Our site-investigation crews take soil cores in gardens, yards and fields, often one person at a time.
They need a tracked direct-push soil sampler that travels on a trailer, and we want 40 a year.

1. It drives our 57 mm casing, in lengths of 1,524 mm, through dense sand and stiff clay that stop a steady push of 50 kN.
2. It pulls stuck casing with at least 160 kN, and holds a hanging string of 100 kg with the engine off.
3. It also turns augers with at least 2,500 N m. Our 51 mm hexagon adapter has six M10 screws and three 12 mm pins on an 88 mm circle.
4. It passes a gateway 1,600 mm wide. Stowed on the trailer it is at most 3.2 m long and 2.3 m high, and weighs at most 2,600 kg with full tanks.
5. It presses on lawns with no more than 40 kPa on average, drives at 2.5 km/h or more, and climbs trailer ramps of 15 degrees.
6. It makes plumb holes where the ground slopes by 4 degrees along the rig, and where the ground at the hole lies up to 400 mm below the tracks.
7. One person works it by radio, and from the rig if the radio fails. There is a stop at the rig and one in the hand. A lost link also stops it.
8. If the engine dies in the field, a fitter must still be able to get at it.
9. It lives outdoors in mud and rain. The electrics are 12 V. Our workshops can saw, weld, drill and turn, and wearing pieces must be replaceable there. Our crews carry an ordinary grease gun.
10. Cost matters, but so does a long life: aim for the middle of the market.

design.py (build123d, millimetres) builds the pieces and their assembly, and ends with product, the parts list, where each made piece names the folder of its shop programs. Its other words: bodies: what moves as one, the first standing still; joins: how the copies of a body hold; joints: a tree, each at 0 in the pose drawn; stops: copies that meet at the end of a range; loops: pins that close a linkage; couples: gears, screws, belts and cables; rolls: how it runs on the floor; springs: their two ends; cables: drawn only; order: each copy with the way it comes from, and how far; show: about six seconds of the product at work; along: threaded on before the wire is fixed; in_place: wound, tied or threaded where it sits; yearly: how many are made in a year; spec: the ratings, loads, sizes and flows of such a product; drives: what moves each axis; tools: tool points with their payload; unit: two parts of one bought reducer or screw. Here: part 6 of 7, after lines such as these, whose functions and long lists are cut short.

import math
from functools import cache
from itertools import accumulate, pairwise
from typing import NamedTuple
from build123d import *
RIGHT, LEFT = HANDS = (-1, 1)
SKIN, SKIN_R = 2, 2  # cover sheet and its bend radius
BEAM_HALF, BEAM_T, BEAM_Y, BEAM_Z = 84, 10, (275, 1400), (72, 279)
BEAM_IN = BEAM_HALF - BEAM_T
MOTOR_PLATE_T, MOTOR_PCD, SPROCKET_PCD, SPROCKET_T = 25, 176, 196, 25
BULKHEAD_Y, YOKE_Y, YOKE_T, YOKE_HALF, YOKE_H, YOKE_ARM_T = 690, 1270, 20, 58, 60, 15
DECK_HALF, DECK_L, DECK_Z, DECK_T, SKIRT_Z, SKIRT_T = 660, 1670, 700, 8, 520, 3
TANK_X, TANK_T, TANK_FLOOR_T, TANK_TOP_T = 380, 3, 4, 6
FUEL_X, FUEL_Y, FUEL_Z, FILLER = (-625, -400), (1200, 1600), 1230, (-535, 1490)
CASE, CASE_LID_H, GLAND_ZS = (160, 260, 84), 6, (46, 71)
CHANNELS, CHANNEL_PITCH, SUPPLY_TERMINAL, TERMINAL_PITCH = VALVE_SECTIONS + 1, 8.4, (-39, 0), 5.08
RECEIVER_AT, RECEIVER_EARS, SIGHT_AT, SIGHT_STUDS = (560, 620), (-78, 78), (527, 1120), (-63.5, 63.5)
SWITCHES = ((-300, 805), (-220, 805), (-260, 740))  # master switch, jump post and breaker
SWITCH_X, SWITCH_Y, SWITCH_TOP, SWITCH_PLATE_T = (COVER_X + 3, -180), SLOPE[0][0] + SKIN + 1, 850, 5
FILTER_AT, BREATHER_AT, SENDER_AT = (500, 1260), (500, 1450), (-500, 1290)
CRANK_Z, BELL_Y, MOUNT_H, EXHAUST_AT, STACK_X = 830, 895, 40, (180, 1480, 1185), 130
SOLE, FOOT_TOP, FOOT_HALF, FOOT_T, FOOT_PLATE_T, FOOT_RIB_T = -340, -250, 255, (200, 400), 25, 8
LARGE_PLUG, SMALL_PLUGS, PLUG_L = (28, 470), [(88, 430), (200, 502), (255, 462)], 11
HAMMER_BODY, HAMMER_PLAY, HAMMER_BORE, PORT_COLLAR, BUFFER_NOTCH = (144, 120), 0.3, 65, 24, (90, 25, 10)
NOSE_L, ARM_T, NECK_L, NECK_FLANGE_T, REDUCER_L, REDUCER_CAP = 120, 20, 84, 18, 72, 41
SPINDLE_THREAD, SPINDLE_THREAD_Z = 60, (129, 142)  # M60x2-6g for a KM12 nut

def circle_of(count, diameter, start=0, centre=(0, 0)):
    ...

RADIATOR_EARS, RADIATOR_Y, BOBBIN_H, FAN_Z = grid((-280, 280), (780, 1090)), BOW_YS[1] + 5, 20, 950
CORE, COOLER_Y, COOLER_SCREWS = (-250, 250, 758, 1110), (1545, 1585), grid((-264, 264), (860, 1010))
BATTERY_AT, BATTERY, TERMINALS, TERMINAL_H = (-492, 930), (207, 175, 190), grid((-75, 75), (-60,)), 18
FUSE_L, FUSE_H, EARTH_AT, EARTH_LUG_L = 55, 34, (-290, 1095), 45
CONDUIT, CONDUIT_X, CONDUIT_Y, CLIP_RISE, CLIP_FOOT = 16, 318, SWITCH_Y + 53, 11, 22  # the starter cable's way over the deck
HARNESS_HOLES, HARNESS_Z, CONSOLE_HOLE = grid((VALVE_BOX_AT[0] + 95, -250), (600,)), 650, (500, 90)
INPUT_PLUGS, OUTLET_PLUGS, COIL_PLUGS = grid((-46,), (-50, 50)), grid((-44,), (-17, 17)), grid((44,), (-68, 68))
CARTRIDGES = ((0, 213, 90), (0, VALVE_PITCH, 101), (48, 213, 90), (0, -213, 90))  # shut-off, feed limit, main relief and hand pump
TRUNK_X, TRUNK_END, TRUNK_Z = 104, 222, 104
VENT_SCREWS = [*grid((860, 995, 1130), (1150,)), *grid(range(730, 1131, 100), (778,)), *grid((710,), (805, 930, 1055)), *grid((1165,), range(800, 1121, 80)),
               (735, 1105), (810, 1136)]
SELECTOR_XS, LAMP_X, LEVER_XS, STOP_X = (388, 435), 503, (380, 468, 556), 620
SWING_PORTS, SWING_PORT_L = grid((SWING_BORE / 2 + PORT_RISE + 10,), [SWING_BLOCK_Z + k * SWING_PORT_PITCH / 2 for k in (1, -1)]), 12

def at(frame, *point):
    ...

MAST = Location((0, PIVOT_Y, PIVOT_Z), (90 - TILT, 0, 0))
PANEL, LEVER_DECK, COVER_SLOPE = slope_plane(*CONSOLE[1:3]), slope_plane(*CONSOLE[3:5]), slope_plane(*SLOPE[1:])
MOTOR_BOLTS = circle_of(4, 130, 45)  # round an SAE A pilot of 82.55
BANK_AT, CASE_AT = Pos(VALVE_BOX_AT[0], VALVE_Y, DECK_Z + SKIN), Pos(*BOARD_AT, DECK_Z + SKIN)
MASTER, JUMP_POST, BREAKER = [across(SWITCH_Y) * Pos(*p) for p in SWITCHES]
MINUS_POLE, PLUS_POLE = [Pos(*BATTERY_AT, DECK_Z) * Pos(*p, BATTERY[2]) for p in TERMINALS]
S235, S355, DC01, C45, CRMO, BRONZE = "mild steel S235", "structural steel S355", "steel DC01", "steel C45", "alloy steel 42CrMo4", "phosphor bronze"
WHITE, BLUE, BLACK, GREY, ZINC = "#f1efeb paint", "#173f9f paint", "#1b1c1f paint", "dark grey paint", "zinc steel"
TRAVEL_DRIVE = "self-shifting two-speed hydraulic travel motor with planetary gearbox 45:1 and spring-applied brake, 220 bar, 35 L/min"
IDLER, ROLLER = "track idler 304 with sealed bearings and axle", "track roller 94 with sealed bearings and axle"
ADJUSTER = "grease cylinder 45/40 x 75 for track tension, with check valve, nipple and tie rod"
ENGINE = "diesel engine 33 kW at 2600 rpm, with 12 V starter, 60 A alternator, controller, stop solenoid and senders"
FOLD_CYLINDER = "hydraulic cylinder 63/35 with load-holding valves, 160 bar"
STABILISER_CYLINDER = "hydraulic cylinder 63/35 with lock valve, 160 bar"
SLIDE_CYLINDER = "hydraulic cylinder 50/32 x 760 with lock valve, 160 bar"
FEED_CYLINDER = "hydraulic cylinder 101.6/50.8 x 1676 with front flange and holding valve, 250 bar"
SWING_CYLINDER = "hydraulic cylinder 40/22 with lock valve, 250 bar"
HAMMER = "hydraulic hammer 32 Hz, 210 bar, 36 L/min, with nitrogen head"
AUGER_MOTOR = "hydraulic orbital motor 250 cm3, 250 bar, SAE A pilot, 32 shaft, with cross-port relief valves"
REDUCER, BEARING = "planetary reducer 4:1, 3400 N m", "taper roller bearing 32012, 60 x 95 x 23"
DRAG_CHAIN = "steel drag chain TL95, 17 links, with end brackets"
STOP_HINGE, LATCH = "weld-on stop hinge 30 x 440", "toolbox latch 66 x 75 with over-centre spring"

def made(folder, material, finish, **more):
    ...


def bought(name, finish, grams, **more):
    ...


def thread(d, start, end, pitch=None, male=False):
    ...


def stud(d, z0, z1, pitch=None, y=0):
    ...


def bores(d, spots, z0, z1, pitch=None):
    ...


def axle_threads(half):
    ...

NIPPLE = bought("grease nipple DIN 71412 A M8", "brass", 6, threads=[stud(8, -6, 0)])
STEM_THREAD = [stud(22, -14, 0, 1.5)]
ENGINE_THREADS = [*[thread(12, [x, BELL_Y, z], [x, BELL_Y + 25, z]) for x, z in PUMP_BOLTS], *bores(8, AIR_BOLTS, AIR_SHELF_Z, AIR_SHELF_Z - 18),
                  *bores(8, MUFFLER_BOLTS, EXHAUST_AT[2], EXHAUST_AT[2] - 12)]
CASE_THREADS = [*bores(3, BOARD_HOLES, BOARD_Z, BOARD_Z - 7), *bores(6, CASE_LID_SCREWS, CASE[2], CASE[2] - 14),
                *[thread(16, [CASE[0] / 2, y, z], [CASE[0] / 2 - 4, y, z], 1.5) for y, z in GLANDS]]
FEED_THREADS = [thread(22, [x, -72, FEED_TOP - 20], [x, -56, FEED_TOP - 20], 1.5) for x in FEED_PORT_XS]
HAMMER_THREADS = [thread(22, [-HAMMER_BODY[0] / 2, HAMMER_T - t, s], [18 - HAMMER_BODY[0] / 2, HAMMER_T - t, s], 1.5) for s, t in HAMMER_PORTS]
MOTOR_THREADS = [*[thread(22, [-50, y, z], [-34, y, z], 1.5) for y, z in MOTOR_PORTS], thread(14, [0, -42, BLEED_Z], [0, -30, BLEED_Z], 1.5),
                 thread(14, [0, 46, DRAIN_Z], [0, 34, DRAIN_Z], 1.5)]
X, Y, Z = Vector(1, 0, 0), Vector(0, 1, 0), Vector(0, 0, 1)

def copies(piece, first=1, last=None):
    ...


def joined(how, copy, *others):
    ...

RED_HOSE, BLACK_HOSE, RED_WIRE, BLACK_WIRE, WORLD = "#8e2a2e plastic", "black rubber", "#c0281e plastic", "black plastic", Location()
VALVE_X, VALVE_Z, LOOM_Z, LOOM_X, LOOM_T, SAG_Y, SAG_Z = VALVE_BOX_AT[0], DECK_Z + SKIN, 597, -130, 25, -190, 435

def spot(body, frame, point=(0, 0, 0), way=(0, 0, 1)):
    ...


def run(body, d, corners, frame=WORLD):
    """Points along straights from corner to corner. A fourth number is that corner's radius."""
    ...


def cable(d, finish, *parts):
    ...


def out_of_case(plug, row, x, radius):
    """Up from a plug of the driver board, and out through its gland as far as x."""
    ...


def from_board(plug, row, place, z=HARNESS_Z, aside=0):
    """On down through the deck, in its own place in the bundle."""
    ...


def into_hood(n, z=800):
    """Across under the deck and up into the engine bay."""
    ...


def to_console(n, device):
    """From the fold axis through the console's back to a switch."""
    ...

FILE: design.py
def power_wires():
    minus, post, deck = tuple(MINUS_POLE.position)[:2], MINUS_POLE.position.Z + TERMINAL_H, DECK_Z + CLIP_RISE
    board_minus, board_plus = [(SUPPLY_TERMINAL[0], k * TERMINAL_PITCH / 2) for k in (-1, 1)]
    (master_x, stud_z), (jump_x, _), _ = SWITCHES

    def behind(place, v, *depths):
        return [tuple(at(place, 0, v, -depth)) for depth in depths]

    for d, finish, corners in (
            (CONDUIT, RED_WIRE, [*[tuple(at(PLUS_POLE, 0, -FUSE_L - k, FUSE_H / 2)) for k in (0, 60)], *behind(MASTER, 0, 135, 75)]),
            (CONDUIT, RED_WIRE, [(master_x + 28, CONDUIT_Y, stud_z), (jump_x - 10, CONDUIT_Y, stud_z)]),
            (CONDUIT, RED_WIRE, [(jump_x + 10, CONDUIT_Y, stud_z), (60, CONDUIT_Y, stud_z), (170, CONDUIT_Y, deck), (CONDUIT_X, CONDUIT_Y, deck),
                                 (CONDUIT_X, 1120, deck), (CONDUIT_X, 1200, 860), (210, 1200, 860)]),  # starter
            (12, BLACK_WIRE, [(*minus, post), (*minus, 975), (-330, 1060, 940), (-130, 1060, 940)]),
            (12, BLACK_WIRE, [(x, EARTH_AT[1], z) for x, z in ((EARTH_AT[0] + EARTH_LUG_L, DECK_Z + 7), (-200, DECK_Z + 7), (-175, 800), (-130, 800))]),  # earth strap
            (5, RED_WIRE, [*behind(JUMP_POST, 0, 64, 90), *behind(BREAKER, 5, 60, 32)]),
            (5, BLACK_WIRE, [*from_board(board_minus, 1, 2, aside=-16), *into_hood(-2, 900)[1:], (-310, 720, 965), (minus[0], minus[1] - 45, 965),
                             (minus[0], minus[1] - 45, post - 8), (minus[0], minus[1] - 12, post - 8)])):
        yield cable(d, finish, run("chassis", d, corners))
    main, stop = [[switch * Pos(0, v) for v in (-5, 5)] for switch in (PANEL.location * Pos(SELECTOR_XS[1], 0, SKIN), LEVER_DECK.location * Pos(STOP_X, 0))]
    yield cable(5, RED_WIRE, run("cradle", 5, [tuple(at(pole, 0, 0, z)) for pole, z in ((main[1], -32), (main[1], -62), (stop[0], -62), (stop[0], -32))], MAST))
    down = into_hood(-1, SWITCHES[2][1] - 5)[::-1]
    feeds = ([*behind(BREAKER, -5, 32, 45), (down[0][0] - 35, *down[0][1:]), *down, (600, 540, HARNESS_Z - 70)], from_board(board_plus, 1, 5))
    for n, (start, pole) in enumerate(zip(feeds, (main[0], stop[1])), 6):
        x = start[-1][0]
        yield cable(5, RED_WIRE, run("chassis", 5, [*start, (x, 60, 500), (x, -60, 500), (x - 50, -110, 550)]), to_console(n, pole))


def control_wires():
    right, left = [tuple(at(BANK_AT, hand * TRUNK_X, TRUNK_END, TRUNK_Z)) for hand in HANDS]
    yield cable(10, BLACK_WIRE, run("chassis", 10, [*out_of_case(COIL_PLUGS[0], 1, 608, 30), (608, 556, 815, 30), (right[0], 556, 815, 30), right]))
    yield cable(10, BLACK_WIRE, run("chassis", 10, [*out_of_case(COIL_PLUGS[1], 1, 645, 30), (645, 600, VALVE_Z + GLAND_ZS[1]), (left[0], 545, left[2]), left]))
    (_, inlet, _), (_, feed, top) = CARTRIDGES[:2]
    yield cable(4, BLACK_WIRE, run("chassis", 4, [(10 - TRUNK_X, inlet, TRUNK_Z), (-16, inlet, TRUNK_Z)], BANK_AT))
    yield cable(4, BLACK_WIRE, run("chassis", 4, [(TRUNK_X, feed, TRUNK_Z + 6), (TRUNK_X, feed, top + 28), (16, feed, top + 28)], BANK_AT))
    yield cable(6, BLACK_WIRE, run("chassis", 6, [*from_board(OUTLET_PLUGS[0], 0, 1, aside=8), *into_hood(1)[1:], (-250, 900, 1040), (-250, 1180, 1000), (-185, 1180, 1000)]))  # engine
    x, z = RECEIVER_AT
    for d, u, v, start in ((7, -4, 0, from_board(INPUT_PLUGS[0], 0, 0, z)), (7, 4, 0, from_board(INPUT_PLUGS[1], 0, 4, z)),
                           (6, 4, 8, from_board(OUTLET_PLUGS[1], 0, 3, z + 8)),  # the receiver's supply and stop output, and its CAN line from the engine
                           (6, -4, 8, [(-185, 1160, 960), (-235, 1160, 960), (-235, 900, 1020), *into_hood(2, 780)[:0:-1], (580, HARNESS_HOLES[1][1] + 16, HARNESS_Z + 12)])):
        yield cable(d, BLACK_WIRE, run("chassis", d, [*start, (start[-1][0], 90, z + v), (x + u, 40, z + v), (x + u, 0, z + v)]))
    yield cable(6, BLACK_WIRE, run("chassis", 6, [(-185, 1220, 1000), (-360, 1220, 1000), (-360, 1220, 1320), (*SENDER_AT, 1320), (*SENDER_AT, FUEL_Z + TANK_TOP_T + 35)]))  # fuel level
    devices = [*[PANEL.location * Pos(x, 0, SKIN) for x in (SELECTOR_XS[0], LAMP_X)], *[LEVER_DECK.location * Pos(x, 0) for x in LEVER_XS]]
    for n, device in enumerate(sorted(devices, key=lambda place: place.position.X)):
        yield cable(4, BLACK_WIRE, [spot("chassis", WORLD, (x - 55 + 5 * n, -45, z - 35), -Y)], to_console(n, device))


product = {
    "name": "Tracked direct-push soil sampler",
    "yearly": 40,
    "pieces": {
        "Left beam half": made("left_beam_half", S355, BLACK),
        "Right beam half": made("right_beam_half", S355, BLACK),
        "Yoke guide": made("square_bar", S235, BLACK),
        "Beam bulkhead": made("beam_bulkhead", S355, BLACK),
        "Front diaphragm": made("front_diaphragm", S355, BLACK),
        "Rear diaphragm": made("rear_diaphragm", S355, BLACK),
        "Beam cap": made("beam_cap", S355, BLACK),
        "Motor plate": made("motor_plate", S355, BLACK),
        "Cross beam": made("cross_beam", S355, BLACK),
        "Frame plate": made("frame_plate", S355, BLACK),
        "Frame gusset": made("frame_gusset", S355, BLACK),
        "Stabiliser boss": made("stabiliser_boss", S355, BLACK),
        "Anchor tube": made("anchor_tube", S355, BLACK),
        "Frame lug": made("cylinder_lug", S355, BLACK),
        "Front plate": made("front_plate", S355, BLACK),
        "Right wing": made("right_wing", S355, BLACK),
        "Left wing": made("left_wing", S355, BLACK),
        "Rear plate": made("rear_plate", S355, BLACK),
        "Outrigger": made("outrigger", S355, BLACK),
        "Deck plate": made("deck_plate", S355, BLACK),
        "Skirt": made("skirt", S235, BLACK),
        "Rub rail": made("rub_rail", S235, BLACK),
        "Rear rail": made("rear_rail", S235, BLACK),
        "Pivot lug": made("pivot_lug", S355, BLACK),
        "Hood post": made("hood_post", S235, BLACK),
        "Hood bow": made("hood_bow", S235, BLACK),
        "Radiator frame": made("radiator_frame", S235, BLACK),
        "Switch plate": made("switch_plate", S235, BLACK),
        "Rest post": made("rest_post", S235, WHITE),
        "Rest cap": made("rest_cap", S235, WHITE),
        "Battery stop": made("square_bar", S235, BLACK),
        "Rest pad": made("rest_pad", "rubber EPDM", "black rubber"),
        "Deck grommet": bought("rubber grommet for a 60 hole in 8 mm", "black rubber", 20, material="rubber NBR"),
        "Frame grommet": bought("rubber grommet for a 60 hole in 10 mm", "black rubber", 20, material="rubber NBR"),
        "Pivot bush": made("pivot_bush", BRONZE, BLACK, inside="bronze"),
        "Stabiliser tube": made("stabiliser_tube", S355, BLACK),
        "Stabiliser arm": made("stabiliser_arm", S355, BLACK),
        "Stabiliser lug": made("cylinder_lug", S355, BLACK),
        "Stabiliser end": made("stabiliser_end", S355, BLACK),
        "Rack rail": made("rack_rail", S235, BLACK),
        "Stabiliser pin": made("pivot_pin", CRMO, ZINC),
        "Stabiliser nut": bought("prevailing-torque nut M36x2", "zinc steel", 380, threads=bores(36, [(0, 0)], 0, 31, 2)),
        "Stabiliser barrel": bought(STABILISER_CYLINDER, BLACK, 5500),
        "Stabiliser rod": bought(STABILISER_CYLINDER, "chrome", 3800),
        "Stabiliser cylinder pin": made("cylinder_pin", CRMO, ZINC),
        "Stabiliser cylinder nut, thread lock": {"bought": "ISO4032 M20"},
        "Track adjuster": bought(ADJUSTER, BLACK, 2400, threads=[stud(20, -38, -15)]),
        "Adjuster ram": bought(ADJUSTER, "steel", 6000, threads=[stud(20, YOKE_Y - BULKHEAD_Y + YOKE_T - 3, YOKE_Y - BULKHEAD_Y + YOKE_T + 19)]),
        "Recoil spring": made("recoil_spring", "spring steel", BLACK),
        "Yoke head": made("yoke_head", S355, BLACK),
        "Yoke arm": made("yoke_arm", S355, BLACK),
        "Recoil nut, thread lock": {"bought": "ISO4032 M20"},
        "Adjuster nut, thread lock": {"bought": "ISO4032 M20"},
        "Idler axle": bought(IDLER, "steel", 700, threads=axle_threads(YOKE_HALF)),
        "Idler": bought(IDLER, BLACK, 14000),
        "Idler bolt, thread lock": {"bought": "ISO4017 M12x35"},
        "Roller axle": bought(ROLLER, "steel", 800, threads=axle_threads(BEAM_IN)),
        "Roller": bought(ROLLER, BLACK, 3200),
        "Roller bolt, thread lock": {"bought": "ISO4017 M12x25"},
        "Travel motor": bought(TRAVEL_DRIVE, BLACK, 21000, threads=bores(12, circle_of(8, MOTOR_PCD), -BEAM_HALF, -56)),
        "Travel hub": bought(TRAVEL_DRIVE, BLACK, 15000, threads=bores(12, circle_of(8, SPROCKET_PCD), -SPROCKET_T / 2, -30.5)),
        "Travel motor screw": {"bought": "ISO4762 M12x45"},
        "Sprocket": made("sprocket", "wear steel 450 HB", BLACK),
        "Sprocket screw": {"bought": "ISO4762 M12x40"},
        "Rubber track": bought("rubber track 250 x 48 x 82 with steel cords and cores", "black rubber", 72000, material="rubber"),
        "Radiator seal": bought("self-adhesive EPDM sponge strip 10 x 30, squeezed to 20", "black rubber", 70),
        "Radiator mount": bought("anti-vibration bobbin 30 x 20, M8 studs", "black rubber", 45, threads=[stud(8, -13, 0), stud(8, BOBBIN_H, BOBBIN_H + 16)]),
        "Radiator": bought("engine radiator 500 x 450", "aluminium", 13000, threads=[thread(8, [x, COOLER_Y[1], z], [x, COOLER_Y[1] + 12, z]) for x, z in COOLER_SCREWS]),
        "Radiator nut, thread lock": {"bought": "ISO4032 M8"},
        "Engine mount": bought("anti-vibration bobbin 60 x 40, M10 stud and socket", "black rubber", 240, threads=[*bores(10, [(0, 0)], 0, 14), stud(10, MOUNT_H, MOUNT_H + 23)]),
        "Mount bolt, thread lock": {"bought": "ISO4017 M10x20"},
        "Engine": bought(ENGINE, GREY, 195000, threads=ENGINE_THREADS),
        "Engine nut, thread lock": {"bought": "ISO4032 M10"},
        "Pump": bought("axial piston pump 35 cm3, 91 L/min, 280 bar, load-sensing with 20 bar stand-by, cut-off at 234 bar, power-limited, SAE B", GREY, 20000),
        "Pump screw": {"bought": "ISO4762 M12x35"},
        "Muffler": bought("exhaust muffler with stack and rain flap", "stainless steel", 7000),
        "Muffler screw": {"bought": "ISO4762 M8x20"},
        "Air cleaner": bought("dry air cleaner with bracket", "black plastic", 2500),
        "Air cleaner screw, thread lock": {"bought": "ISO4762 M8x20"},
        "Intake hose": bought("air intake hose 50, 180 degree bend, with two worm-drive clamps", "black rubber", 300, material="rubber EPDM"),
        "Oil cooler": bought("bar-and-plate oil cooler 500 x 350 x 40, 150 L/min, with cowl and cold-start bypass", "aluminium", 9000),
        "Cooler screw, thread lock": {"bought": "ISO4762 M8x16"},
        "Battery": bought("sealed starter battery 12 V 54 Ah", "black plastic", 13500),
        "Clamp pad": made("clamp_pad", "rubber EPDM", "black rubber"),
        "Battery clamp": made("battery_clamp", DC01, BLACK),
        "Clamp screw, thread lock": {"bought": "ISO4762 M8x12"},
        "Main fuse": bought("battery pole clamp with slow fuse 12 V 400 A and insulating cover", "#c0281e plastic", 200),
        "Master switch": bought("battery master switch 12 V 300 A with key and insulating terminal cover, IP67", "#c0281e plastic", 260, threads=[stud(22, -SWITCH_PLATE_T, 14, 1.5)]),
        "Jump post": bought("insulated feed-through stud M10, 12 V 400 A, with cap and boot", "#c0281e plastic", 120, threads=STEM_THREAD),
        "Breaker": bought("push-to-reset circuit breaker 12 V 20 A with boot", "black plastic", 35, threads=STEM_THREAD),
        "Switch nut": bought("serrated lock nut M22x1.5", "zinc steel", 20, threads=bores(22, [(0, 0)], 0, 7, 1.5)),
        "Earth lug": bought("crimp cable lug 50 mm2 for M8", "copper", 35, material="copper"),
        "Earth screw, thread lock": {"bought": "ISO4762 M8x12"},
        "Cable clip": bought("lined steel P-clip DIN 3016 for 16", "zinc steel", 12),
        "Clip screw, thread lock": {"bought": "ISO4762 M6x10"},
        "Fuel tank floor": made("fuel_tank_floor", S235, BLACK),
        "Fuel tank shell": made("fuel_tank_shell", S235, BLACK),
        "Fuel tank wall": made("fuel_tank_wall", S235, BLACK),
        "Fuel tank top": made("fuel_tank_top", S235, BLACK),
        "Filler neck": made("filler_neck", S235, BLACK),
        "Fuel sender": bought("fuel level sender 12 V with pick-up, return and gasket", "aluminium", 500),
        "Sender screw, thread lock": {"bought": "ISO4762 M6x16"},
        "Valve box": made("valve_box", DC01, WHITE),
        "Valve bank": bought("load-sensing proportional valve bank, 9 compensated sections with pressure limits and hand overrides, 315 bar, sealed coils 12 V 1.5 A",
                             GREY, 42000, threads=[thread(22, [x, y, z], [x, y, z - 30], 1.5) for x, y, z in CARTRIDGES]),
        "Shut-off valve": bought("solenoid cartridge valve 2/2, normally closed, 100 L/min, 315 bar, 12 V 1 A", BLACK, 250, threads=[stud(22, -28, 0, 1.5)]),
        "Feed limit valve": bought("solenoid pilot relief cartridge, 55 bar without current and 250 bar with, 12 V 1 A", BLACK, 250, threads=[stud(22, -28, 0, 1.5)]),
        "Main relief valve": bought("direct-acting relief cartridge, set to 260 bar, 100 L/min", "zinc steel", 180, threads=[stud(22, -28, 0, 1.5)]),
        "Hand pump": bought("hand pump cartridge 8 cm3 a stroke, 200 bar, with check valves", "zinc steel", 330, threads=[stud(22, -28, 0, 1.5)]),
        "Valve screw, thread lock": {"bought": "ISO4762 M8x20"},
        "Valve box grommet": bought("rubber grommet for a 60 hole in 8 + 2 mm", "black rubber", 20, material="rubber NBR"),
        "Board case": bought("die-cast aluminium enclosure 160 x 260 x 90, IP66", GREY, 1650, threads=CASE_THREADS),
        "Cable gland": bought("cable gland M16x1.5, IP68", "black plastic", 6, threads=[stud(16, -8, 0, 1.5)]),
        "Case screw, thread lock": {"bought": "ISO4762 M6x20"},
        "Driver board": made("driver_board", "FR4", "green plastic"),
        "Board screw": {"bought": "ISO7045 M3x6"},
        "Board case lid": bought("lid with seal of the enclosure 160 x 260, IP66", GREY, 450),
        "Case lid screw": {"bought": "ISO4762 M6x16"},
        "Valve box lid": made("valve_box_lid", DC01, WHITE),
        "Valve lid screw": {"bought": "TAPPING 4.8x13"},
        "Oil tank floor": made("oil_tank_floor", S235, BLUE),
        "Oil tank shell": made("oil_tank_shell", S235, BLUE),
        "Oil tank wall": made("oil_tank_wall", S235, BLUE),
        "Oil tank baffle": made("oil_tank_baffle", S235, "steel"),
        "Oil tank top": made("oil_tank_top", S235, BLUE),
        "Suction stub": made("suction_stub", S235, BLUE),
        "Drain stub": made("drain_stub", S235, BLUE),
        "Drain boss": made("drain_boss", S235, BLACK),
        "Drain plug": bought("magnetic drain plug DIN 910 M22x1.5 with sealing ring", "zinc steel", 75, threads=[stud(22, -14, 0, 1.5)]),
        "Tank screw, thread lock": {"bought": "ISO4762 M8x12"},
        "Sight glass": bought("oil level gauge, hollow M10 studs 127 apart, with seals", "aluminium", 220, threads=[stud(10, -14, 0, y=y) for y in SIGHT_STUDS]),
        "Sight glass nut": {"bought": "ISO4032 M10"},
        "Cover gasket": made("cover_gasket", "rubber NBR", "black rubber"),
        "Cleaning cover": made("cleaning_cover", S235, BLUE),
        "Cleaning cover screw, thread lock": {"bought": "ISO4762 M6x16"},
        "Return filter": bought("tank-top return filter 150 L/min with O-ring", "aluminium", 2200),
        "Breather": bought("filler breather with strainer and gasket", "zinc steel", 400),
        "Filter screw, thread lock": {"bought": "ISO4762 M6x16"},
        "Receiver": bought("radio remote receiver 12 V, IP67, 20 PWM outputs, monitored stop output, inputs and CAN port, with its transmitter", "light grey plastic", 1200),
        "Receiver screw, thread lock": {"bought": "ISO4762 M8x16"},
        "Hood side": made("hood_side", DC01, BLUE),
        "Vent nut": {"bought": "CLINCH M6"},
        "Hood front": made("hood_front", DC01, BLUE),
        "Hood rear": made("hood_rear", DC01, BLUE),
        "Hood scoop": made("hood_scoop", DC01, BLUE),
        "Hood foot screw, thread lock": {"bought": "ISO4762 M8x12"},
        "Centre cover": made("centre_cover", DC01, WHITE),
        "Cover cheek right": made("cover_cheek_right", DC01, WHITE),
        "Cover cheek left": made("cover_cheek_left", DC01, WHITE),
        "Cover trim": made("cover_trim", DC01, WHITE),
        "Cover foot screw, thread lock": {"bought": "ISO4762 M8x12"},
        "Trim screw": {"bought": "TAPPING 4.8x13"},
        "Hood top": made("hood_top", DC01, WHITE),
        "Hood top end": made("hood_top_end", DC01, WHITE),
        "Hatch nut": bought("flanged weld nut DIN 977 M6", WHITE, 5, material=S235, threads=bores(6, [(0, 0)], 0, 6)),
        "Hatch": made("hatch", DC01, WHITE),
        "Hatch screw": bought("knurled thumb screw DIN 653 M6x12 with locking patch", "stainless steel", 20, threads=[stud(6, -12, 0)]),
        "Hood screw": {"bought": "TAPPING 4.8x13"},
        "Filler cap": bought("vented fuel filler cap M60x2", "blackened steel", 600, threads=bores(60, [(0, 0)], -22, 0, 2)),
        "Vent panel": made("vent_panel", DC01, WHITE),
        "Vent screw": {"bought": "ISO7380 M6x12"},
        "Toolbox plinth": made("toolbox_plinth", DC01, WHITE),
        "Plinth spacer": made("plinth_spacer", S235, WHITE),
        "Toolbox": made("toolbox", DC01, WHITE),
        "Toolbox screw": {"bought": "ISO4762 M8x90"},
        "Toolbox lid": made("toolbox_lid", DC01, WHITE),
        "Lid hinge leaf": bought(STOP_HINGE, WHITE, 80, material=S235),
        "Box hinge leaf": bought(STOP_HINGE, WHITE, 170, material=S235),
        "Lid hinge screw": {"bought": "TAPPING 4.8x13"},
        "Latch base": bought(LATCH, "black plastic", 30),
        "Latch lever": bought(LATCH, "black plastic", 90),
        "Latch screw": {"bought": "TAPPING 4.8x13"},
        "Cradle pan": made("cradle_pan", S235, WHITE),
        "Cradle web": made("cradle_web", S355, WHITE),
        "Cradle rib": made("cradle_rib", S355, WHITE),
        "Cradle spine": made("cradle_spine", S235, WHITE),
        "Cradle bed": made("cradle_bed", S355, WHITE),
        "Keeper spacer": made("keeper_spacer", S355, WHITE),
        "Cradle ear": made("cradle_ear", S355, WHITE),
        "Cradle lug": made("cradle_lug", S355, WHITE),
        "Cradle hook": made("cradle_hook", S235, WHITE),
        "Tray arm": made("tray_arm", S235, WHITE),
        "Chain tray": made("chain_tray", S235, WHITE),
        "Tray cover": made("tray_cover", S235, WHITE),
        "Tray rib": made("tray_rib", S235, WHITE),
        "Console arm": made("console_arm", S235, WHITE),
        "Console plate": made("console_plate", S355, WHITE),
        "Hose pad": made("hose_pad", "rubber EPDM", "black rubber"),
        "Hose pad bolt": {"bought": "ISO4017 M6x20"},
        "Hose pad nut, thread lock": {"bought": "ISO4032 M6"},
        "Bed strip": made("wear_strip", BRONZE, "bronze"),
        "Bed strip screw, thread lock": {"bought": "ISO10642 M5x16"},
        "Side strip": made("side_strip", BRONZE, "bronze"),
        "Side strip screw, thread lock": {"bought": "ISO10642 M5x16"},

        "Slide nipple": bought("grease nipple DIN 71412 C M8, 90 degrees", "zinc steel", 10, threads=[stud(8, -6, 0)]),
        "Slide barrel": bought(SLIDE_CYLINDER, WHITE, 8500),
        "Slide rod": bought(SLIDE_CYLINDER, WHITE, 6800),
        "Anchor pin": made("anchor_pin", CRMO, ZINC),
        "Anchor nut, thread lock": {"bought": "ISO4032 M20"},
        "Anchor nipple": NIPPLE,
        "Foot plate": made("foot_plate", "wear steel 450 HB", WHITE),
        "Foot wall": made("foot_wall", "wear steel 450 HB", WHITE),
        "Foot doubler": made("foot_doubler", "wear steel 450 HB", WHITE),
        "Foot rib": made("foot_rib", S355, WHITE),
        "Foot web": made("foot_web", S355, WHITE),
        "Toe plate": made("toe_plate", "wear steel 450 HB", WHITE),
        "Slide lug": made("slide_lug", S355, WHITE),
        "Mast web": made("mast_web", S355, WHITE),
        "Mast rail": made("mast_rail", S355, WHITE),
        "Mast lip": made("mast_lip", S355, WHITE),
        "Mast tie": made("mast_tie", S355, WHITE),
        "Clevis pin": made("clevis_pin", CRMO, ZINC),
        "Clevis nut, thread lock": {"bought": "ISO4032 M20", "finish": "#f1efeb paint"},
        "Clevis nipple": NIPPLE,
        "Keeper shim": made("keeper_shim", "stainless steel 304", "stainless steel"),
        "Keeper": made("keeper", S355, WHITE),
        "Keeper hook": made("keeper_hook", S355, WHITE),
        "Keeper strip": made("wear_strip", BRONZE, "bronze"),
        "Keeper strip screw, thread lock": {"bought": "ISO10642 M5x16"},
        "Keeper screw": {"bought": "ISO4762 M16x45", "finish": "blackened steel"},
        "Carriage plate": made("carriage_plate", S355, WHITE),
        "Thrust plate": made("thrust_plate", S355, WHITE),
        "Steady plate": made("steady_plate", S355, WHITE),
        "Carriage cheek": made("carriage_cheek", S355, WHITE),
        "Shoe stud": made("shoe_stud", S355, WHITE),
        "Hammer top plate": made("hammer_top_plate", S355, WHITE),
        "Buffer stop": made("buffer_stop", S355, WHITE),
        "Housing side right": made("housing_side_right", S355, WHITE),
        "Housing side left": made("housing_side_left", S355, WHITE),
        "Hammer housing": made("hammer_housing", S355, WHITE),
        "Hammer cap": made("hammer_cap", S235, WHITE),
        "Puller lug": made("puller_lug", S355, WHITE),
        "Guard post": made("guard_post", S235, WHITE),
        "Head guard": made("head_guard", S355, WHITE),
        "Hinge web": made("hinge_web", S355, WHITE),
        "Hinge plate": made("hinge_plate", S355, WHITE),
        "Bracket plate": made("bracket_plate", S355, WHITE),
        "Bracket rib": made("bracket_rib", S355, WHITE),
        "Bracket back": made("bracket_back", S235, WHITE),
        "Bracket front": made("bracket_front", S235, WHITE),
        "Bracket cheek": made("bracket_cheek", S355, WHITE),
        "Hose shelf": made("hose_shelf", S235, WHITE),
        "Hose plate": made("hose_plate", S355, WHITE),
        "Shoe shim": made("shoe_shim", "stainless steel 304", "stainless steel"),
        "Slide shoe": made("slide_shoe", "phenolic laminate", "#6b4a2b plastic"),
        "Shoe washer": {"bought": "ISO7089 M12"},
        "Shoe screw, thread lock": {"bought": "ISO4762 M12x40"},
        "Feed barrel": bought(FEED_CYLINDER, WHITE, 68000, threads=FEED_THREADS),
        "Feed rod": bought(FEED_CYLINDER, "chrome", 37000, threads=[stud(48, SOLE + 4, FOOT_TOP - 10, 3)]),
        "Feed flange screw, thread lock": {"bought": "ISO4762 M16x50"},
        "Hammer buffer": made("hammer_buffer", "rubber NR", "black rubber"),
        "Large plug": bought("socket screw plug DIN 908 M22x1.5 with sealing ring", WHITE, 50, threads=[stud(22, -PLUG_L, 0, 1.5)]),
        "Small plug": bought("socket screw plug DIN 908 M14x1.5 with sealing ring", WHITE, 20, threads=[stud(14, -PLUG_L, 0, 1.5)]),
        "Side liner": made("side_liner", "phenolic laminate", "#6b4a2b plastic"),
        "Face liner": made("face_liner", "phenolic laminate", "#6b4a2b plastic"),
        "Hammer body": bought(HAMMER, WHITE, 38000, threads=HAMMER_THREADS),
        "Hammer piston": bought(HAMMER, "steel", 5800),
        "Anvil guide": made("anvil_guide", C45, WHITE),
        "Anvil wiper": bought("metal-cased wiper seal 75 x 83 x 7", "black rubber", 25, material="rubber NBR"),
        "Guide bush": made("guide_bush", BRONZE, "bronze"),
        "Guide nipple": NIPPLE,
        "Anvil": made("anvil", CRMO, "blackened steel"),
        "Guide bolt, thread lock": {"bought": "ISO4017 M12x25"},
        "Carriage wiper": made("carriage_wiper", "rubber EPDM", "black rubber"),
        "Feed rod nut": bought("prevailing-torque nut M48x3", WHITE, 950, threads=bores(48, [(0, 0)], 0, 38, 3)),
        "Mast stop": made("mast_stop", S235, WHITE),
        "Mast stop screw, thread lock": {"bought": "ISO4762 M8x30", "finish": WHITE},
        "Right toe": made("right_toe", S355, WHITE),
        "Left toe": made("left_toe", S355, WHITE),
        "Toe tip": made("toe_tip", S355, WHITE),
        "Toe sleeve": made("toe_sleeve", S355, WHITE),
        "Toe washer": {"bought": "ISO7089 M16"},
        "Toe bolt": {"bought": "ISO4017 M16x130"},
        "Toe nut": bought("all-metal prevailing-torque nut ISO 7042 M16, class 10", "zinc steel", 38, threads=bores(16, [(0, 0)], 0, 14.8, 2)),
        "Swing arm": made("swing_arm", S355, WHITE),
        "Hinge tube": made("hinge_tube", S355, WHITE),
        "Fork web": made("fork_web", S355, WHITE),
        "Fork lug": made("fork_lug", S355, WHITE),
        "Neck tube": made("neck_tube", S355, WHITE),
        "Arm web": made("arm_web", S355, WHITE),
        "Neck flange": made("neck_flange", S355, WHITE),
        "Hinge bush": made("hinge_bush", BRONZE, "bronze"),
        "Bearing nose": made("bearing_nose", C45, WHITE),
        "Bearing cup": bought(BEARING, "steel", 220),
        "Bearing cone": bought(BEARING, "steel", 380),
        "Spindle seal": bought("radial shaft seal 72 x 100 x 10", "black rubber", 60, material="rubber NBR"),
        "Spindle": made("spindle", CRMO, WHITE),
        "Spindle nut": bought("self-locking bearing nut M60x2", "steel", 175, threads=bores(SPINDLE_THREAD, [(0, 0)], 0, 11, 2)),
        "Nose screw": {"bought": "ISO4762 M10x35", "finish": "blackened steel"},
        "Reducer housing": bought(REDUCER, WHITE, 11500, threads=bores(12, MOTOR_BOLTS, REDUCER_L + REDUCER_CAP, REDUCER_L + 3)),
        "Reducer carrier": bought(REDUCER, "steel", 7000),
        "Reducer sun": bought(REDUCER, "steel", 800),
        "Reducer screw": {"bought": "ISO4762 M8x90", "finish": "blackened steel"},
        "Auger motor": bought(AUGER_MOTOR, WHITE, 10500, threads=MOTOR_THREADS),
        "Auger motor shaft": bought(AUGER_MOTOR, "steel", 600),
        "Auger motor screw": {"bought": "ISO4762 M12x30"},
        "Motor elbow": bought("hose end DN12, 90 degrees, with M22x1.5 adapter", "zinc steel", 260, threads=[stud(22, -14, 0, 1.5)]),
        "Drain fitting": bought("hose end DN5, 90 degrees, with M14x1.5 adapter", "brass", 90, threads=[stud(14, -10, 0, 1.5)]),
        "Bleed plug": bought("test point M14x1.5 with cap", "zinc steel", 50, threads=[stud(14, -10, 0, 1.5)]),
        "Hinge pin": made("hinge_pin", CRMO, ZINC),
        "Hinge pin screw, thread lock": {"bought": "ISO4762 M8x20"},
        "Hinge nipple": NIPPLE,
        "Park switch": bought("inductive proximity switch M18x1, 8 mm, PNP, 12 V, IP67, with M12 plug", "nickel", 60, threads=[stud(18, 0, 40, 1)]),
        "Park switch nut": bought("lock nut M18x1", "nickel", 8, threads=bores(18, [(0, 0)], 0, 4, 1)),
        "Swing barrel": bought(SWING_CYLINDER, WHITE, 4200, threads=[thread(14, [0, y, z], [0, y - SWING_PORT_L, z], 1.5) for y, z in SWING_PORTS]),
        "Swing rod": bought(SWING_CYLINDER, WHITE, 2700),
        "Swing elbow": bought("hose end DN5, 90 degrees, with M14x1.5 adapter, swing", "zinc steel", 90, threads=[stud(14, -10, 0, 1.5)]),
        "Swing pin": made("swing_pin", CRMO, ZINC),
        "Swing nut, thread lock": {"bought": "ISO4032 M20", "finish": "brass"},
        "Swing nipple": NIPPLE,
        "Hammer elbow": bought("hose end DN12, 45 degrees, with long M22x1.5 adapter", "brass", 270, threads=[stud(22, -14 - PORT_COLLAR, -PORT_COLLAR, 1.5)]),
        "Hammer fitting": bought("hose end DN12, straight, with long M22x1.5 adapter", "brass", 250, threads=[stud(22, -14 - PORT_COLLAR, -PORT_COLLAR, 1.5)]),
        "Feed elbow": bought("hose end DN12, 90 degrees, with M22x1.5 adapter, feed", "zinc steel", 260, threads=[stud(22, -14, 0, 1.5)]),
        "Bulkhead elbow": bought("bulkhead union M22x1.5 with 90 degree hose end", "brass", 330, threads=[stud(22, -40, 0, 1.5)]),
        "Bulkhead nut": bought("bulkhead lock nut M22x1.5", "zinc steel", 20, threads=bores(22, [(0, 0)], 0, 7, 1.5)),
        "Hose end": bought("hose end DN12, straight, with M22x1.5 nut", "zinc steel", 160, threads=bores(22, [(0, 0)], -40, -27, 1.5)),
        "Small elbow": bought("bulkhead union M14x1.5 with 90 degree hose end", "zinc steel", 120, threads=[stud(14, -30, 0, 1.5)]),
        "Small bulkhead nut": bought("bulkhead lock nut M14x1.5", "zinc steel", 10, threads=bores(14, [(0, 0)], 0, 7, 1.5)),
        "Chain end": bought(DRAG_CHAIN, "zinc steel", 600),
        "Outer link": bought(DRAG_CHAIN, "zinc steel", 800),
        "Inner link": bought(DRAG_CHAIN, "zinc steel", 650),
        "Chain screw, thread lock": {"bought": "ISO4762 M8x16"},
        "Chain nut": {"bought": "ISO4032 M8"},
        "Hose cover": made("hose_cover", DC01, WHITE),
        "Chain stop": made("chain_stop", S235, WHITE),
        "Hose cover bolt, thread lock": {"bought": "ISO4017 M6x12"},
        "Hose cover nut": {"bought": "ISO4032 M6"},
        "Hose tie": bought("cable tie 12 x 540", "light grey plastic", 9, material="PA6", flexible=True),
        "Console body": made("console_body", DC01, BLUE),
        "Console side": made("console_side", DC01, BLUE),
        "Console desk": made("console_desk", DC01, BLUE),
        "Console screw, thread lock": {"bought": "ISO4762 M8x12"},
        "Console grommet": bought("rubber grommet for a 60 hole in 12 mm", "black rubber", 20, material="rubber NBR"),
        "Joystick": bought("two-axis Hall joystick 12 V, 22 mm mount", "black plastic", 180, threads=STEM_THREAD),
        "Stop button": bought("emergency stop button 22 mm, 2 NC, 12 V 20 A", "#c0281e plastic", 70, threads=STEM_THREAD),
        "Desk nut": bought("lock nut M22x1.5", "zinc steel", 20, threads=bores(22, [(0, 0)], 0, 7, 1.5)),
        "Console panel": made("console_panel", DC01, BLACK),
        "Selector switch": bought("selector switch 22 mm, 12 V 20 A", "black plastic", 60, threads=STEM_THREAD),
        "Warning lamp": bought("LED pilot lamp 22 mm, 12 V 0.3 W", "#c0281e plastic", 25, threads=STEM_THREAD),
        "Panel nut": bought("panel nut M22x1.5", "zinc steel", 20, threads=bores(22, [(0, 0)], 0, 7, 1.5)),
        "Panel screw": {"bought": "TAPPING 4.8x13"},
        "Fold barrel": bought(FOLD_CYLINDER, BLACK, 8000),
        "Fold rod": bought(FOLD_CYLINDER, "chrome", 5800),
        "Pivot pin": made("pivot_pin", CRMO, ZINC),
        "Pivot nut": bought("self-locking nut M36x2", "zinc steel", 380, threads=bores(36, [(0, 0)], 0, 31, 2)),
        "Fold cylinder pin": made("cylinder_pin", CRMO, ZINC),
        "Fold cylinder nut, thread lock": {"bought": "ISO4032 M20"},
        "Cylinder nipple": NIPPLE,
        "Pivot nipple": NIPPLE,
    },
    "bodies": {
        "chassis": ["Deck plate-1"],
        "stabiliser": ["Stabiliser tube-1", *copies("Stabiliser arm", 1, 2), *copies("Stabiliser lug", 1, 2), *copies("Stabiliser end", 1, 2), "Rack rail-1",
            *copies("Stabiliser pin", 1, 2), *copies("Stabiliser nut", 1, 2), "Stabiliser cylinder pin-2", "Stabiliser cylinder nut, thread lock-2",
            "Cylinder nipple-4", *copies("Pivot nipple", 3, 4)],
        "stabiliser barrel": ["Stabiliser barrel-1"],
        "stabiliser rod": ["Stabiliser rod-1"],
        "right adjuster ram": ["Adjuster ram-1", "Recoil nut, thread lock-1"],
        "left adjuster ram": ["Adjuster ram-2", "Recoil nut, thread lock-2"],
        "right yoke": ["Recoil spring-1", "Yoke head-1", *copies("Yoke arm", 1, 2), "Idler axle-1", *copies("Idler bolt, thread lock", 1, 2)],
        "left yoke": ["Recoil spring-2", "Yoke head-2", *copies("Yoke arm", 3, 4), "Idler axle-2", *copies("Idler bolt, thread lock", 3, 4)],
        "right idler": ["Idler-1"],
        "left idler": ["Idler-2"],
        "roller 1": ["Roller-1"],
        "roller 2": ["Roller-2"],
        "roller 3": ["Roller-3"],
        "roller 4": ["Roller-4"],
        "roller 5": ["Roller-5"],
        "roller 6": ["Roller-6"],
        "roller 7": ["Roller-7"],
        "roller 8": ["Roller-8"],
        "right sprocket": ["Travel hub-1", "Sprocket-1", *copies("Sprocket screw", 1, 8)],
        "left sprocket": ["Travel hub-2", "Sprocket-2", *copies("Sprocket screw", 9, 16)],
        "toolbox lid": ["Toolbox lid-1", "Lid hinge leaf-1"],
        "latch 1": ["Latch lever-1"],
        "latch 2": ["Latch lever-2"],
        "cradle": ["Cradle pan-1", *copies("Cradle web", 1, 2), *copies("Cradle rib", 1, 3), *copies("Cradle spine", 1, 2), *copies("Cradle bed", 1, 2),
            *copies("Keeper spacer", 1, 2), *copies("Cradle ear", 1, 2), *copies("Cradle lug", 1, 2), "Tray arm-1", "Chain tray-1", "Tray cover-1",
            *copies("Tray rib", 1, 3), "Console arm-1", "Console plate-1", *copies("Bed strip", 1, 4), *copies("Bed strip screw, thread lock", 1, 8),
            *copies("Anchor pin", 1, 2), *copies("Anchor nut, thread lock", 1, 2), *copies("Keeper shim", 1, 2), *copies("Keeper", 1, 2),
            *copies("Keeper hook", 1, 4), *copies("Keeper strip", 1, 4), *copies("Keeper strip screw, thread lock", 1, 8), *copies("Keeper screw", 1, 16),
            "Chain end-2", *copies("Chain screw, thread lock", 3, 4), *copies("Chain nut", 3, 4), "Console body-1", *copies("Console side", 1, 2),
            "Console desk-1", *copies("Console screw, thread lock", 1, 4), "Console grommet-1", *copies("Joystick", 1, 3), "Stop button-1",
            *copies("Desk nut", 1, 4), "Console panel-1", *copies("Selector switch", 1, 2), "Warning lamp-1", *copies("Panel nut", 1, 3),
            *copies("Panel screw", 1, 4), *copies("Pivot pin", 1, 2), *copies("Pivot nut", 1, 2), "Fold cylinder pin-2", "Fold cylinder nut, thread lock-2",
            "Cylinder nipple-2", *copies("Pivot nipple", 1, 2), "Hose pad-1", *copies("Hose pad bolt", 1, 4), *copies("Hose pad nut, thread lock", 1, 4),
            *copies("Side strip", 1, 4), *copies("Side strip screw, thread lock", 1, 8), *copies("Slide nipple", 1, 4), *copies("Anchor nipple", 1, 2), "Cradle hook-1"],
        "right slide barrel": ["Slide barrel-1"],
        "left slide barrel": ["Slide barrel-2"],
        "right slide rod": ["Slide rod-1", "Clevis pin-1", "Clevis nut, thread lock-1", "Clevis nipple-1"],
        "left slide rod": ["Slide rod-2", "Clevis pin-2", "Clevis nut, thread lock-2", "Clevis nipple-2"],
        "mast": ["Foot plate-1", *copies("Foot wall", 1, 2), "Foot doubler-1", *copies("Foot rib", 1, 2), *copies("Foot web", 1, 2), *copies("Toe plate", 1, 2),
            *copies("Slide lug", 1, 2), *copies("Mast web", 1, 2), *copies("Mast rail", 1, 2), *copies("Mast lip", 1, 2), *copies("Mast tie", 1, 4), "Feed rod-1",
            "Feed rod nut-1", "Right toe-1", "Left toe-1", *copies("Toe tip", 1, 2), *copies("Toe sleeve", 1, 6), *copies("Toe bolt", 1, 6), *copies("Toe nut", 1, 6),
            *copies("Toe washer", 1, 12), *copies("Mast stop", 1, 2), *copies("Mast stop screw, thread lock", 1, 4)],
        "carriage": ["Carriage plate-1", "Thrust plate-1", "Steady plate-1", *copies("Carriage cheek", 1, 2), *copies("Shoe stud", 1, 4), "Hammer top plate-1",
            "Buffer stop-1", "Hammer housing-1", "Hammer cap-1", *copies("Puller lug", 1, 2), "Guard post-1", "Head guard-1", "Hinge plate-1", "Bracket plate-1",
            "Bracket rib-1", "Bracket back-1", "Bracket front-1", "Bracket cheek-1", "Hose shelf-1", "Hose plate-1", *copies("Slide shoe", 1, 4),
            *copies("Shoe washer", 1, 8), *copies("Shoe screw, thread lock", 1, 8), "Feed barrel-1", *copies("Feed flange screw, thread lock", 1, 4),
            "Hammer buffer-1", "Anvil guide-1", *copies("Guide bolt, thread lock", 1, 4), "Carriage wiper-1", "Hinge pin-1", "Hinge pin screw, thread lock-1",
            "Swing pin-1", "Swing nut, thread lock-1", "Swing nipple-1", *copies("Feed elbow", 1, 2), *copies("Bulkhead elbow", 1, 6),
            *copies("Bulkhead nut", 1, 6), *copies("Hose end", 1, 6), "Small elbow-1", "Small bulkhead nut-1", "Chain end-1",
            *copies("Chain screw, thread lock", 1, 2), *copies("Chain nut", 1, 2), "Hose cover-1", *copies("Hose cover bolt, thread lock", 1, 6),
            *copies("Hose cover nut", 1, 6), *copies("Hose tie", 1, 2), *copies("Shoe shim", 1, 4), "Hinge web-1", "Park switch-1",
            "Park switch nut-1", "Chain stop-1", "Housing side right-1", "Housing side left-1", "Large plug-1", *copies("Small plug", 1, 3),
            *copies("Side liner", 1, 2), *copies("Face liner", 1, 2), "Anvil wiper-1", "Guide bush-1", "Guide nipple-1", "Hinge nipple-1"],
        "hammer": ["Hammer body-1", "Hammer elbow-1", "Hammer fitting-1"],
        "hammer piston": ["Hammer piston-1"],
        "anvil": ["Anvil-1"],
        "rotary head": ["Swing arm-1", "Hinge tube-1", "Fork web-1", "Fork lug-1", "Neck tube-1", "Arm web-1", "Neck flange-1", *copies("Hinge bush", 1, 2), "Bearing nose-1",
            *copies("Bearing cup", 1, 2), "Spindle seal-1", *copies("Nose screw", 1, 8), "Reducer housing-1", *copies("Reducer screw", 1, 16), "Auger motor-1",
            *copies("Auger motor screw", 1, 4), *copies("Motor elbow", 1, 2), "Drain fitting-1", "Bleed plug-1", "Swing pin-2", "Swing nut, thread lock-2",
            "Swing nipple-2"],
        "spindle": [*copies("Bearing cone", 1, 2), "Spindle-1", "Spindle nut-1", "Reducer carrier-1"],
        "auger rotor": ["Reducer sun-1", "Auger motor shaft-1"],
        "swing barrel": ["Swing barrel-1", *copies("Swing elbow", 1, 2)],
        "swing rod": ["Swing rod-1"],
        "link 1": ["Outer link-1"],
        "link 3": ["Outer link-2"],
        "link 5": ["Outer link-3"],
        "link 7": ["Outer link-4"],
        "link 9": ["Outer link-5"],
        "link 11": ["Outer link-6"],
        "link 13": ["Outer link-7"],
        "link 15": ["Outer link-8"],
        "link 17": ["Outer link-9"],
        "link 2": ["Inner link-1"],
        "link 4": ["Inner link-2"],
        "link 6": ["Inner link-3"],
        "link 8": ["Inner link-4"],
        "link 10": ["Inner link-5"],
        "link 12": ["Inner link-6"],
        "link 14": ["Inner link-7"],
        "link 16": ["Inner link-8"],
        "fold barrel": ["Fold barrel-1"],
        "fold rod": ["Fold rod-1"],
    },
    # Welds are MAG fillets, stitched on cover sheet; the lid hinge is spot welded. Bolts from M12 up are class 10.9.
    "joins": [
        ["Right beam half-1", "Left beam half-1", "weld"],
        ["Right beam half-2", "Left beam half-2", "weld"],
        ["Yoke guide-1", "Right beam half-1", "weld"],
        ["Yoke guide-2", "Right beam half-1", "weld"],
        ["Yoke guide-3", "Left beam half-1", "weld"],
        ["Yoke guide-4", "Left beam half-1", "weld"],
        ["Yoke guide-5", "Right beam half-2", "weld"],
        ["Yoke guide-6", "Right beam half-2", "weld"],
        ["Yoke guide-7", "Left beam half-2", "weld"],
        ["Yoke guide-8", "Left beam half-2", "weld"],
        *joined("weld", "Beam bulkhead-1", "Left beam half-1", "Right beam half-1"),
        *joined("weld", "Beam bulkhead-2", "Left beam half-2", "Right beam half-2"),
        *[[f"{end} diaphragm-{n}", f"{half} beam half-{(n + 1) // 2}", "weld"] for end in ("Front", "Rear") for n in range(1, 5) for half in ("Left", "Right")],
        *joined("weld", "Beam cap-1", "Left beam half-1", "Right beam half-1"),
        *joined("weld", "Beam cap-2", "Left beam half-2", "Right beam half-2"),
        ["Motor plate-1", "Left beam half-1", "weld"],
        ["Motor plate-2", "Right beam half-2", "weld"],
        *joined("weld", "Cross beam-1", "Left beam half-1", "Right beam half-2"),
        *joined("weld", "Cross beam-2", "Left beam half-1", "Right beam half-2"),
        *joined("weld", "Frame plate-1", "Cross beam-1", "Cross beam-2"),
        *joined("weld", "Frame plate-2", "Cross beam-1", "Cross beam-2"),
        *[join for n in range(8) for join in joined("weld", f"Frame gusset-{n + 1}", f"Frame plate-{n % 2 + 1}", f"Cross beam-{n // 4 + 1}")],
        ["Stabiliser boss-1", "Frame plate-1", "weld"],
        ["Stabiliser boss-2", "Frame plate-2", "weld"],
        *joined("weld", "Anchor tube-1", "Frame plate-1", "Frame plate-2"),
        ["Frame lug-1", "Cross beam-1", "weld"],
        ["Frame lug-2", "Cross beam-1", "weld"],
        ["Frame lug-3", "Anchor tube-1", "weld"],
        ["Frame lug-4", "Anchor tube-1", "weld"],
        *joined("weld", "Front plate-1", "Frame plate-1", "Frame plate-2"),
        *joined("weld", "Rear plate-1", "Frame plate-1", "Frame plate-2"),
        ["Outrigger-1", "Frame plate-1", "weld"],
        ["Outrigger-2", "Frame plate-2", "weld"],
        ["Outrigger-3", "Frame plate-1", "weld"],
        ["Outrigger-4", "Frame plate-2", "weld"],
        *joined("weld", "Deck plate-1", "Frame plate-1", "Frame plate-2", "Front plate-1", "Rear plate-1", "Outrigger-1", "Outrigger-2", "Outrigger-3",
                "Outrigger-4", "Right wing-1", "Left wing-1"),
        *joined("weld", "Skirt-1", "Right wing-1", "Rear plate-1", "Deck plate-1"),
        *joined("weld", "Skirt-2", "Left wing-1", "Rear plate-1", "Deck plate-1"),
        ["Rub rail-1", "Skirt-1", "weld"],
        ["Rub rail-2", "Skirt-2", "weld"],
        *joined("weld", "Rear rail-1", "Rub rail-1", "Rub rail-2"),
        ["Pivot lug-1", "Front plate-1", "weld"],
        ["Pivot lug-2", "Front plate-1", "weld"],
        ["Hood post-1", "Deck plate-1", "weld"],
        ["Hood post-2", "Deck plate-1", "weld"],
        ["Hood post-3", "Deck plate-1", "weld"],
        ["Hood post-4", "Deck plate-1", "weld"],
        *joined("weld", "Hood bow-1", "Hood post-1", "Hood post-3"),
        *joined("weld", "Hood bow-2", "Hood post-2", "Hood post-4"),
        *joined("weld", "Radiator frame-1", "Hood post-2", "Hood post-4", "Hood bow-2", "Deck plate-1"),
        ["Switch plate-1", "Deck plate-1", "weld"],
        ["Rest post-1", "Deck plate-1", "weld"],
        ["Rest post-2", "Deck plate-1", "weld"],
        ["Rest cap-1", "Rest post-1", "weld"],
        ["Rest cap-2", "Rest post-2", "weld"],
        ["Battery stop-1", "Deck plate-1", "weld"],
        ["Battery stop-2", "Deck plate-1", "weld"],
        ["Rest pad-1", "Rest cap-1", "glue"],
        ["Rest pad-2", "Rest cap-2", "glue"],
        ["Pivot bush-1", "Pivot lug-1", "press"],
        ["Pivot bush-2", "Pivot lug-2", "press"],
        ["Pivot bush-3", "Stabiliser boss-1", "press"],
        ["Pivot bush-4", "Stabiliser boss-2", "press"],
        ["Stabiliser arm-1", "Stabiliser tube-1", "weld"],
        ["Stabiliser arm-2", "Stabiliser tube-1", "weld"],
        ["Stabiliser lug-1", "Stabiliser tube-1", "weld"],
        ["Stabiliser lug-2", "Stabiliser tube-1", "weld"],
        ["Stabiliser end-1", "Stabiliser tube-1", "weld"],
        ["Stabiliser end-2", "Stabiliser tube-1", "weld"],
        *joined("weld", "Rack rail-1", "Stabiliser end-1", "Stabiliser end-2"),
        ["Yoke arm-1", "Yoke head-1", "weld"],
        ["Yoke arm-2", "Yoke head-1", "weld"],
        ["Yoke arm-3", "Yoke head-2", "weld"],
        ["Yoke arm-4", "Yoke head-2", "weld"],
        ["Radiator seal-1", "Radiator frame-1", "glue"],
        *joined("clamp", "Intake hose-1", "Air cleaner-1", "Engine-1"),
        ["Main fuse-1", "Battery-1", "clamp"],
        ["Battery clamp-1", "Clamp pad-1", "glue"],
        ["Battery clamp-2", "Clamp pad-2", "glue"],
        ["Fuel tank shell-1", "Fuel tank floor-1", "weld"],
        *joined("weld", "Fuel tank wall-1", "Fuel tank floor-1", "Fuel tank shell-1"),
        *joined("weld", "Fuel tank top-1", "Fuel tank shell-1", "Fuel tank wall-1"),
        ["Filler neck-1", "Fuel tank top-1", "weld"],
        ["Oil tank shell-1", "Oil tank floor-1", "weld"],
        *joined("weld", "Oil tank wall-1", "Oil tank floor-1", "Oil tank shell-1"),
        *joined("weld", "Oil tank top-1", "Oil tank shell-1", "Oil tank wall-1"),
        ["Suction stub-1", "Oil tank wall-1", "weld"],
        *joined("weld", "Oil tank wall-1", *copies("Drain stub", 1, 5)),
        *joined("weld", "Oil tank baffle-1", "Oil tank floor-1", "Oil tank shell-1", "Oil tank wall-1"),
        ["Drain boss-1", "Oil tank floor-1", "weld"],
        ["Drain boss-2", "Fuel tank floor-1", "weld"],
        ["Hood front-1", "Hood side-1", "weld"],
        ["Hood rear-1", "Hood side-1", "weld"],
        *[[nut, "Hood side-1", "press"] for nut in copies("Vent nut", 1, len(VENT_SCREWS))],
        ["Hood scoop-1", "Hood front-1", "weld"],
        ["Cover cheek right-1", "Centre cover-1", "weld"],
        ["Cover cheek left-1", "Centre cover-1", "weld"],
        ["Cover trim-1", "Cover cheek right-1", "weld"],
        ["Hood top end-1", "Hood top-1", "weld"],
        ["Hood top end-2", "Hood top-1", "weld"],
        *joined("weld", "Hood top-1", *copies("Hatch nut", 1, 8)),
        ["Plinth spacer-1", "Toolbox plinth-1", "weld"],
        ["Plinth spacer-2", "Toolbox plinth-1", "weld"],
        ["Lid hinge leaf-1", "Toolbox lid-1", "weld"],
        ["Cradle web-1", "Cradle pan-1", "weld"],
        ["Cradle web-2", "Cradle pan-1", "weld"],
        *joined("weld", "Cradle rib-1", "Cradle pan-1", "Cradle web-1", "Cradle web-2"),
        *joined("weld", "Cradle rib-2", "Cradle pan-1", "Cradle web-1", "Cradle web-2"),
        *joined("weld", "Cradle rib-3", "Cradle pan-1", "Cradle web-1", "Cradle web-2"),
        ["Cradle spine-1", "Cradle pan-1", "weld"],
        ["Cradle spine-2", "Cradle pan-1", "weld"],
        *joined("weld", "Cradle bed-1", "Cradle pan-1", "Cradle web-1"),
        *joined("weld", "Cradle bed-2", "Cradle pan-1", "Cradle web-2"),
        ["Keeper spacer-1", "Cradle bed-1", "weld"],
        ["Keeper spacer-2", "Cradle bed-2", "weld"],
        ["Cradle ear-1", "Cradle pan-1", "weld"],
        ["Cradle ear-2", "Cradle pan-1", "weld"],
        ["Cradle lug-1", "Cradle pan-1", "weld"],
        ["Cradle lug-2", "Cradle pan-1", "weld"],
        ["Cradle hook-1", "Cradle pan-1", "weld"],
        *joined("weld", "Tray arm-1", "Cradle spine-1", "Cradle spine-2"),
        ["Chain tray-1", "Tray arm-1", "weld"],
        ["Tray cover-1", "Chain tray-1", "weld"],
        ["Tray rib-1", "Tray cover-1", "weld"],
        ["Tray rib-2", "Tray cover-1", "weld"],
        ["Tray rib-3", "Tray cover-1", "weld"],
        ["Console arm-1", "Cradle pan-1", "weld"],
        ["Console plate-1", "Console arm-1", "weld"],
        ["Foot wall-1", "Foot plate-1", "weld"],
        ["Foot wall-2", "Foot plate-1", "weld"],
        *joined("weld", "Foot doubler-1", "Foot plate-1", "Foot wall-2"),
        *joined("weld", "Foot rib-1", "Foot plate-1", "Foot wall-1", "Foot wall-2", "Foot doubler-1"),
        *joined("weld", "Foot rib-2", "Foot plate-1", "Foot wall-1", "Foot wall-2", "Foot doubler-1"),
        *joined("weld", "Foot web-1", "Foot plate-1", "Foot rib-1"),
        *joined("weld", "Foot web-2", "Foot plate-1", "Foot rib-2"),
        *joined("weld", "Toe plate-1", "Foot plate-1", "Foot wall-1", "Foot wall-2", "Foot doubler-1", "Foot web-1"),
        *joined("weld", "Toe plate-2", "Foot plate-1", "Foot wall-1", "Foot wall-2", "Foot doubler-1", "Foot web-2"),
        ["Slide lug-1", "Toe plate-1", "weld"],
        ["Slide lug-2", "Toe plate-2", "weld"],
        ["Mast web-1", "Foot plate-1", "weld"],
        ["Mast web-2", "Foot plate-1", "weld"],
        *joined("weld", "Mast rail-1", "Foot plate-1", "Mast web-1"),
        *joined("weld", "Mast rail-2", "Foot plate-1", "Mast web-2"),
        *joined("weld", "Mast lip-1", "Foot plate-1", "Mast web-1"),
        *joined("weld", "Mast lip-2", "Foot plate-1", "Mast web-2"),
        *joined("weld", "Mast tie-1", "Mast rail-1", "Mast rail-2"),
        *joined("weld", "Mast tie-2", "Mast rail-1", "Mast rail-2"),
        *joined("weld", "Mast tie-3", "Mast rail-1", "Mast rail-2"),
        *joined("weld", "Mast tie-4", "Mast rail-1", "Mast rail-2"),
        *joined("weld", "Keeper-1", "Keeper hook-1", "Keeper hook-3"),
        *joined("weld", "Keeper-2", "Keeper hook-2", "Keeper hook-4"),
        ["Thrust plate-1", "Carriage plate-1", "weld"],
        ["Steady plate-1", "Carriage plate-1", "weld"],
        *joined("weld", "Carriage cheek-1", "Carriage plate-1", "Thrust plate-1", "Steady plate-1"),
        *joined("weld", "Carriage cheek-2", "Carriage plate-1", "Thrust plate-1", "Steady plate-1"),
        ["Shoe stud-1", "Carriage cheek-1", "weld"],
        ["Shoe stud-2", "Carriage cheek-1", "weld"],
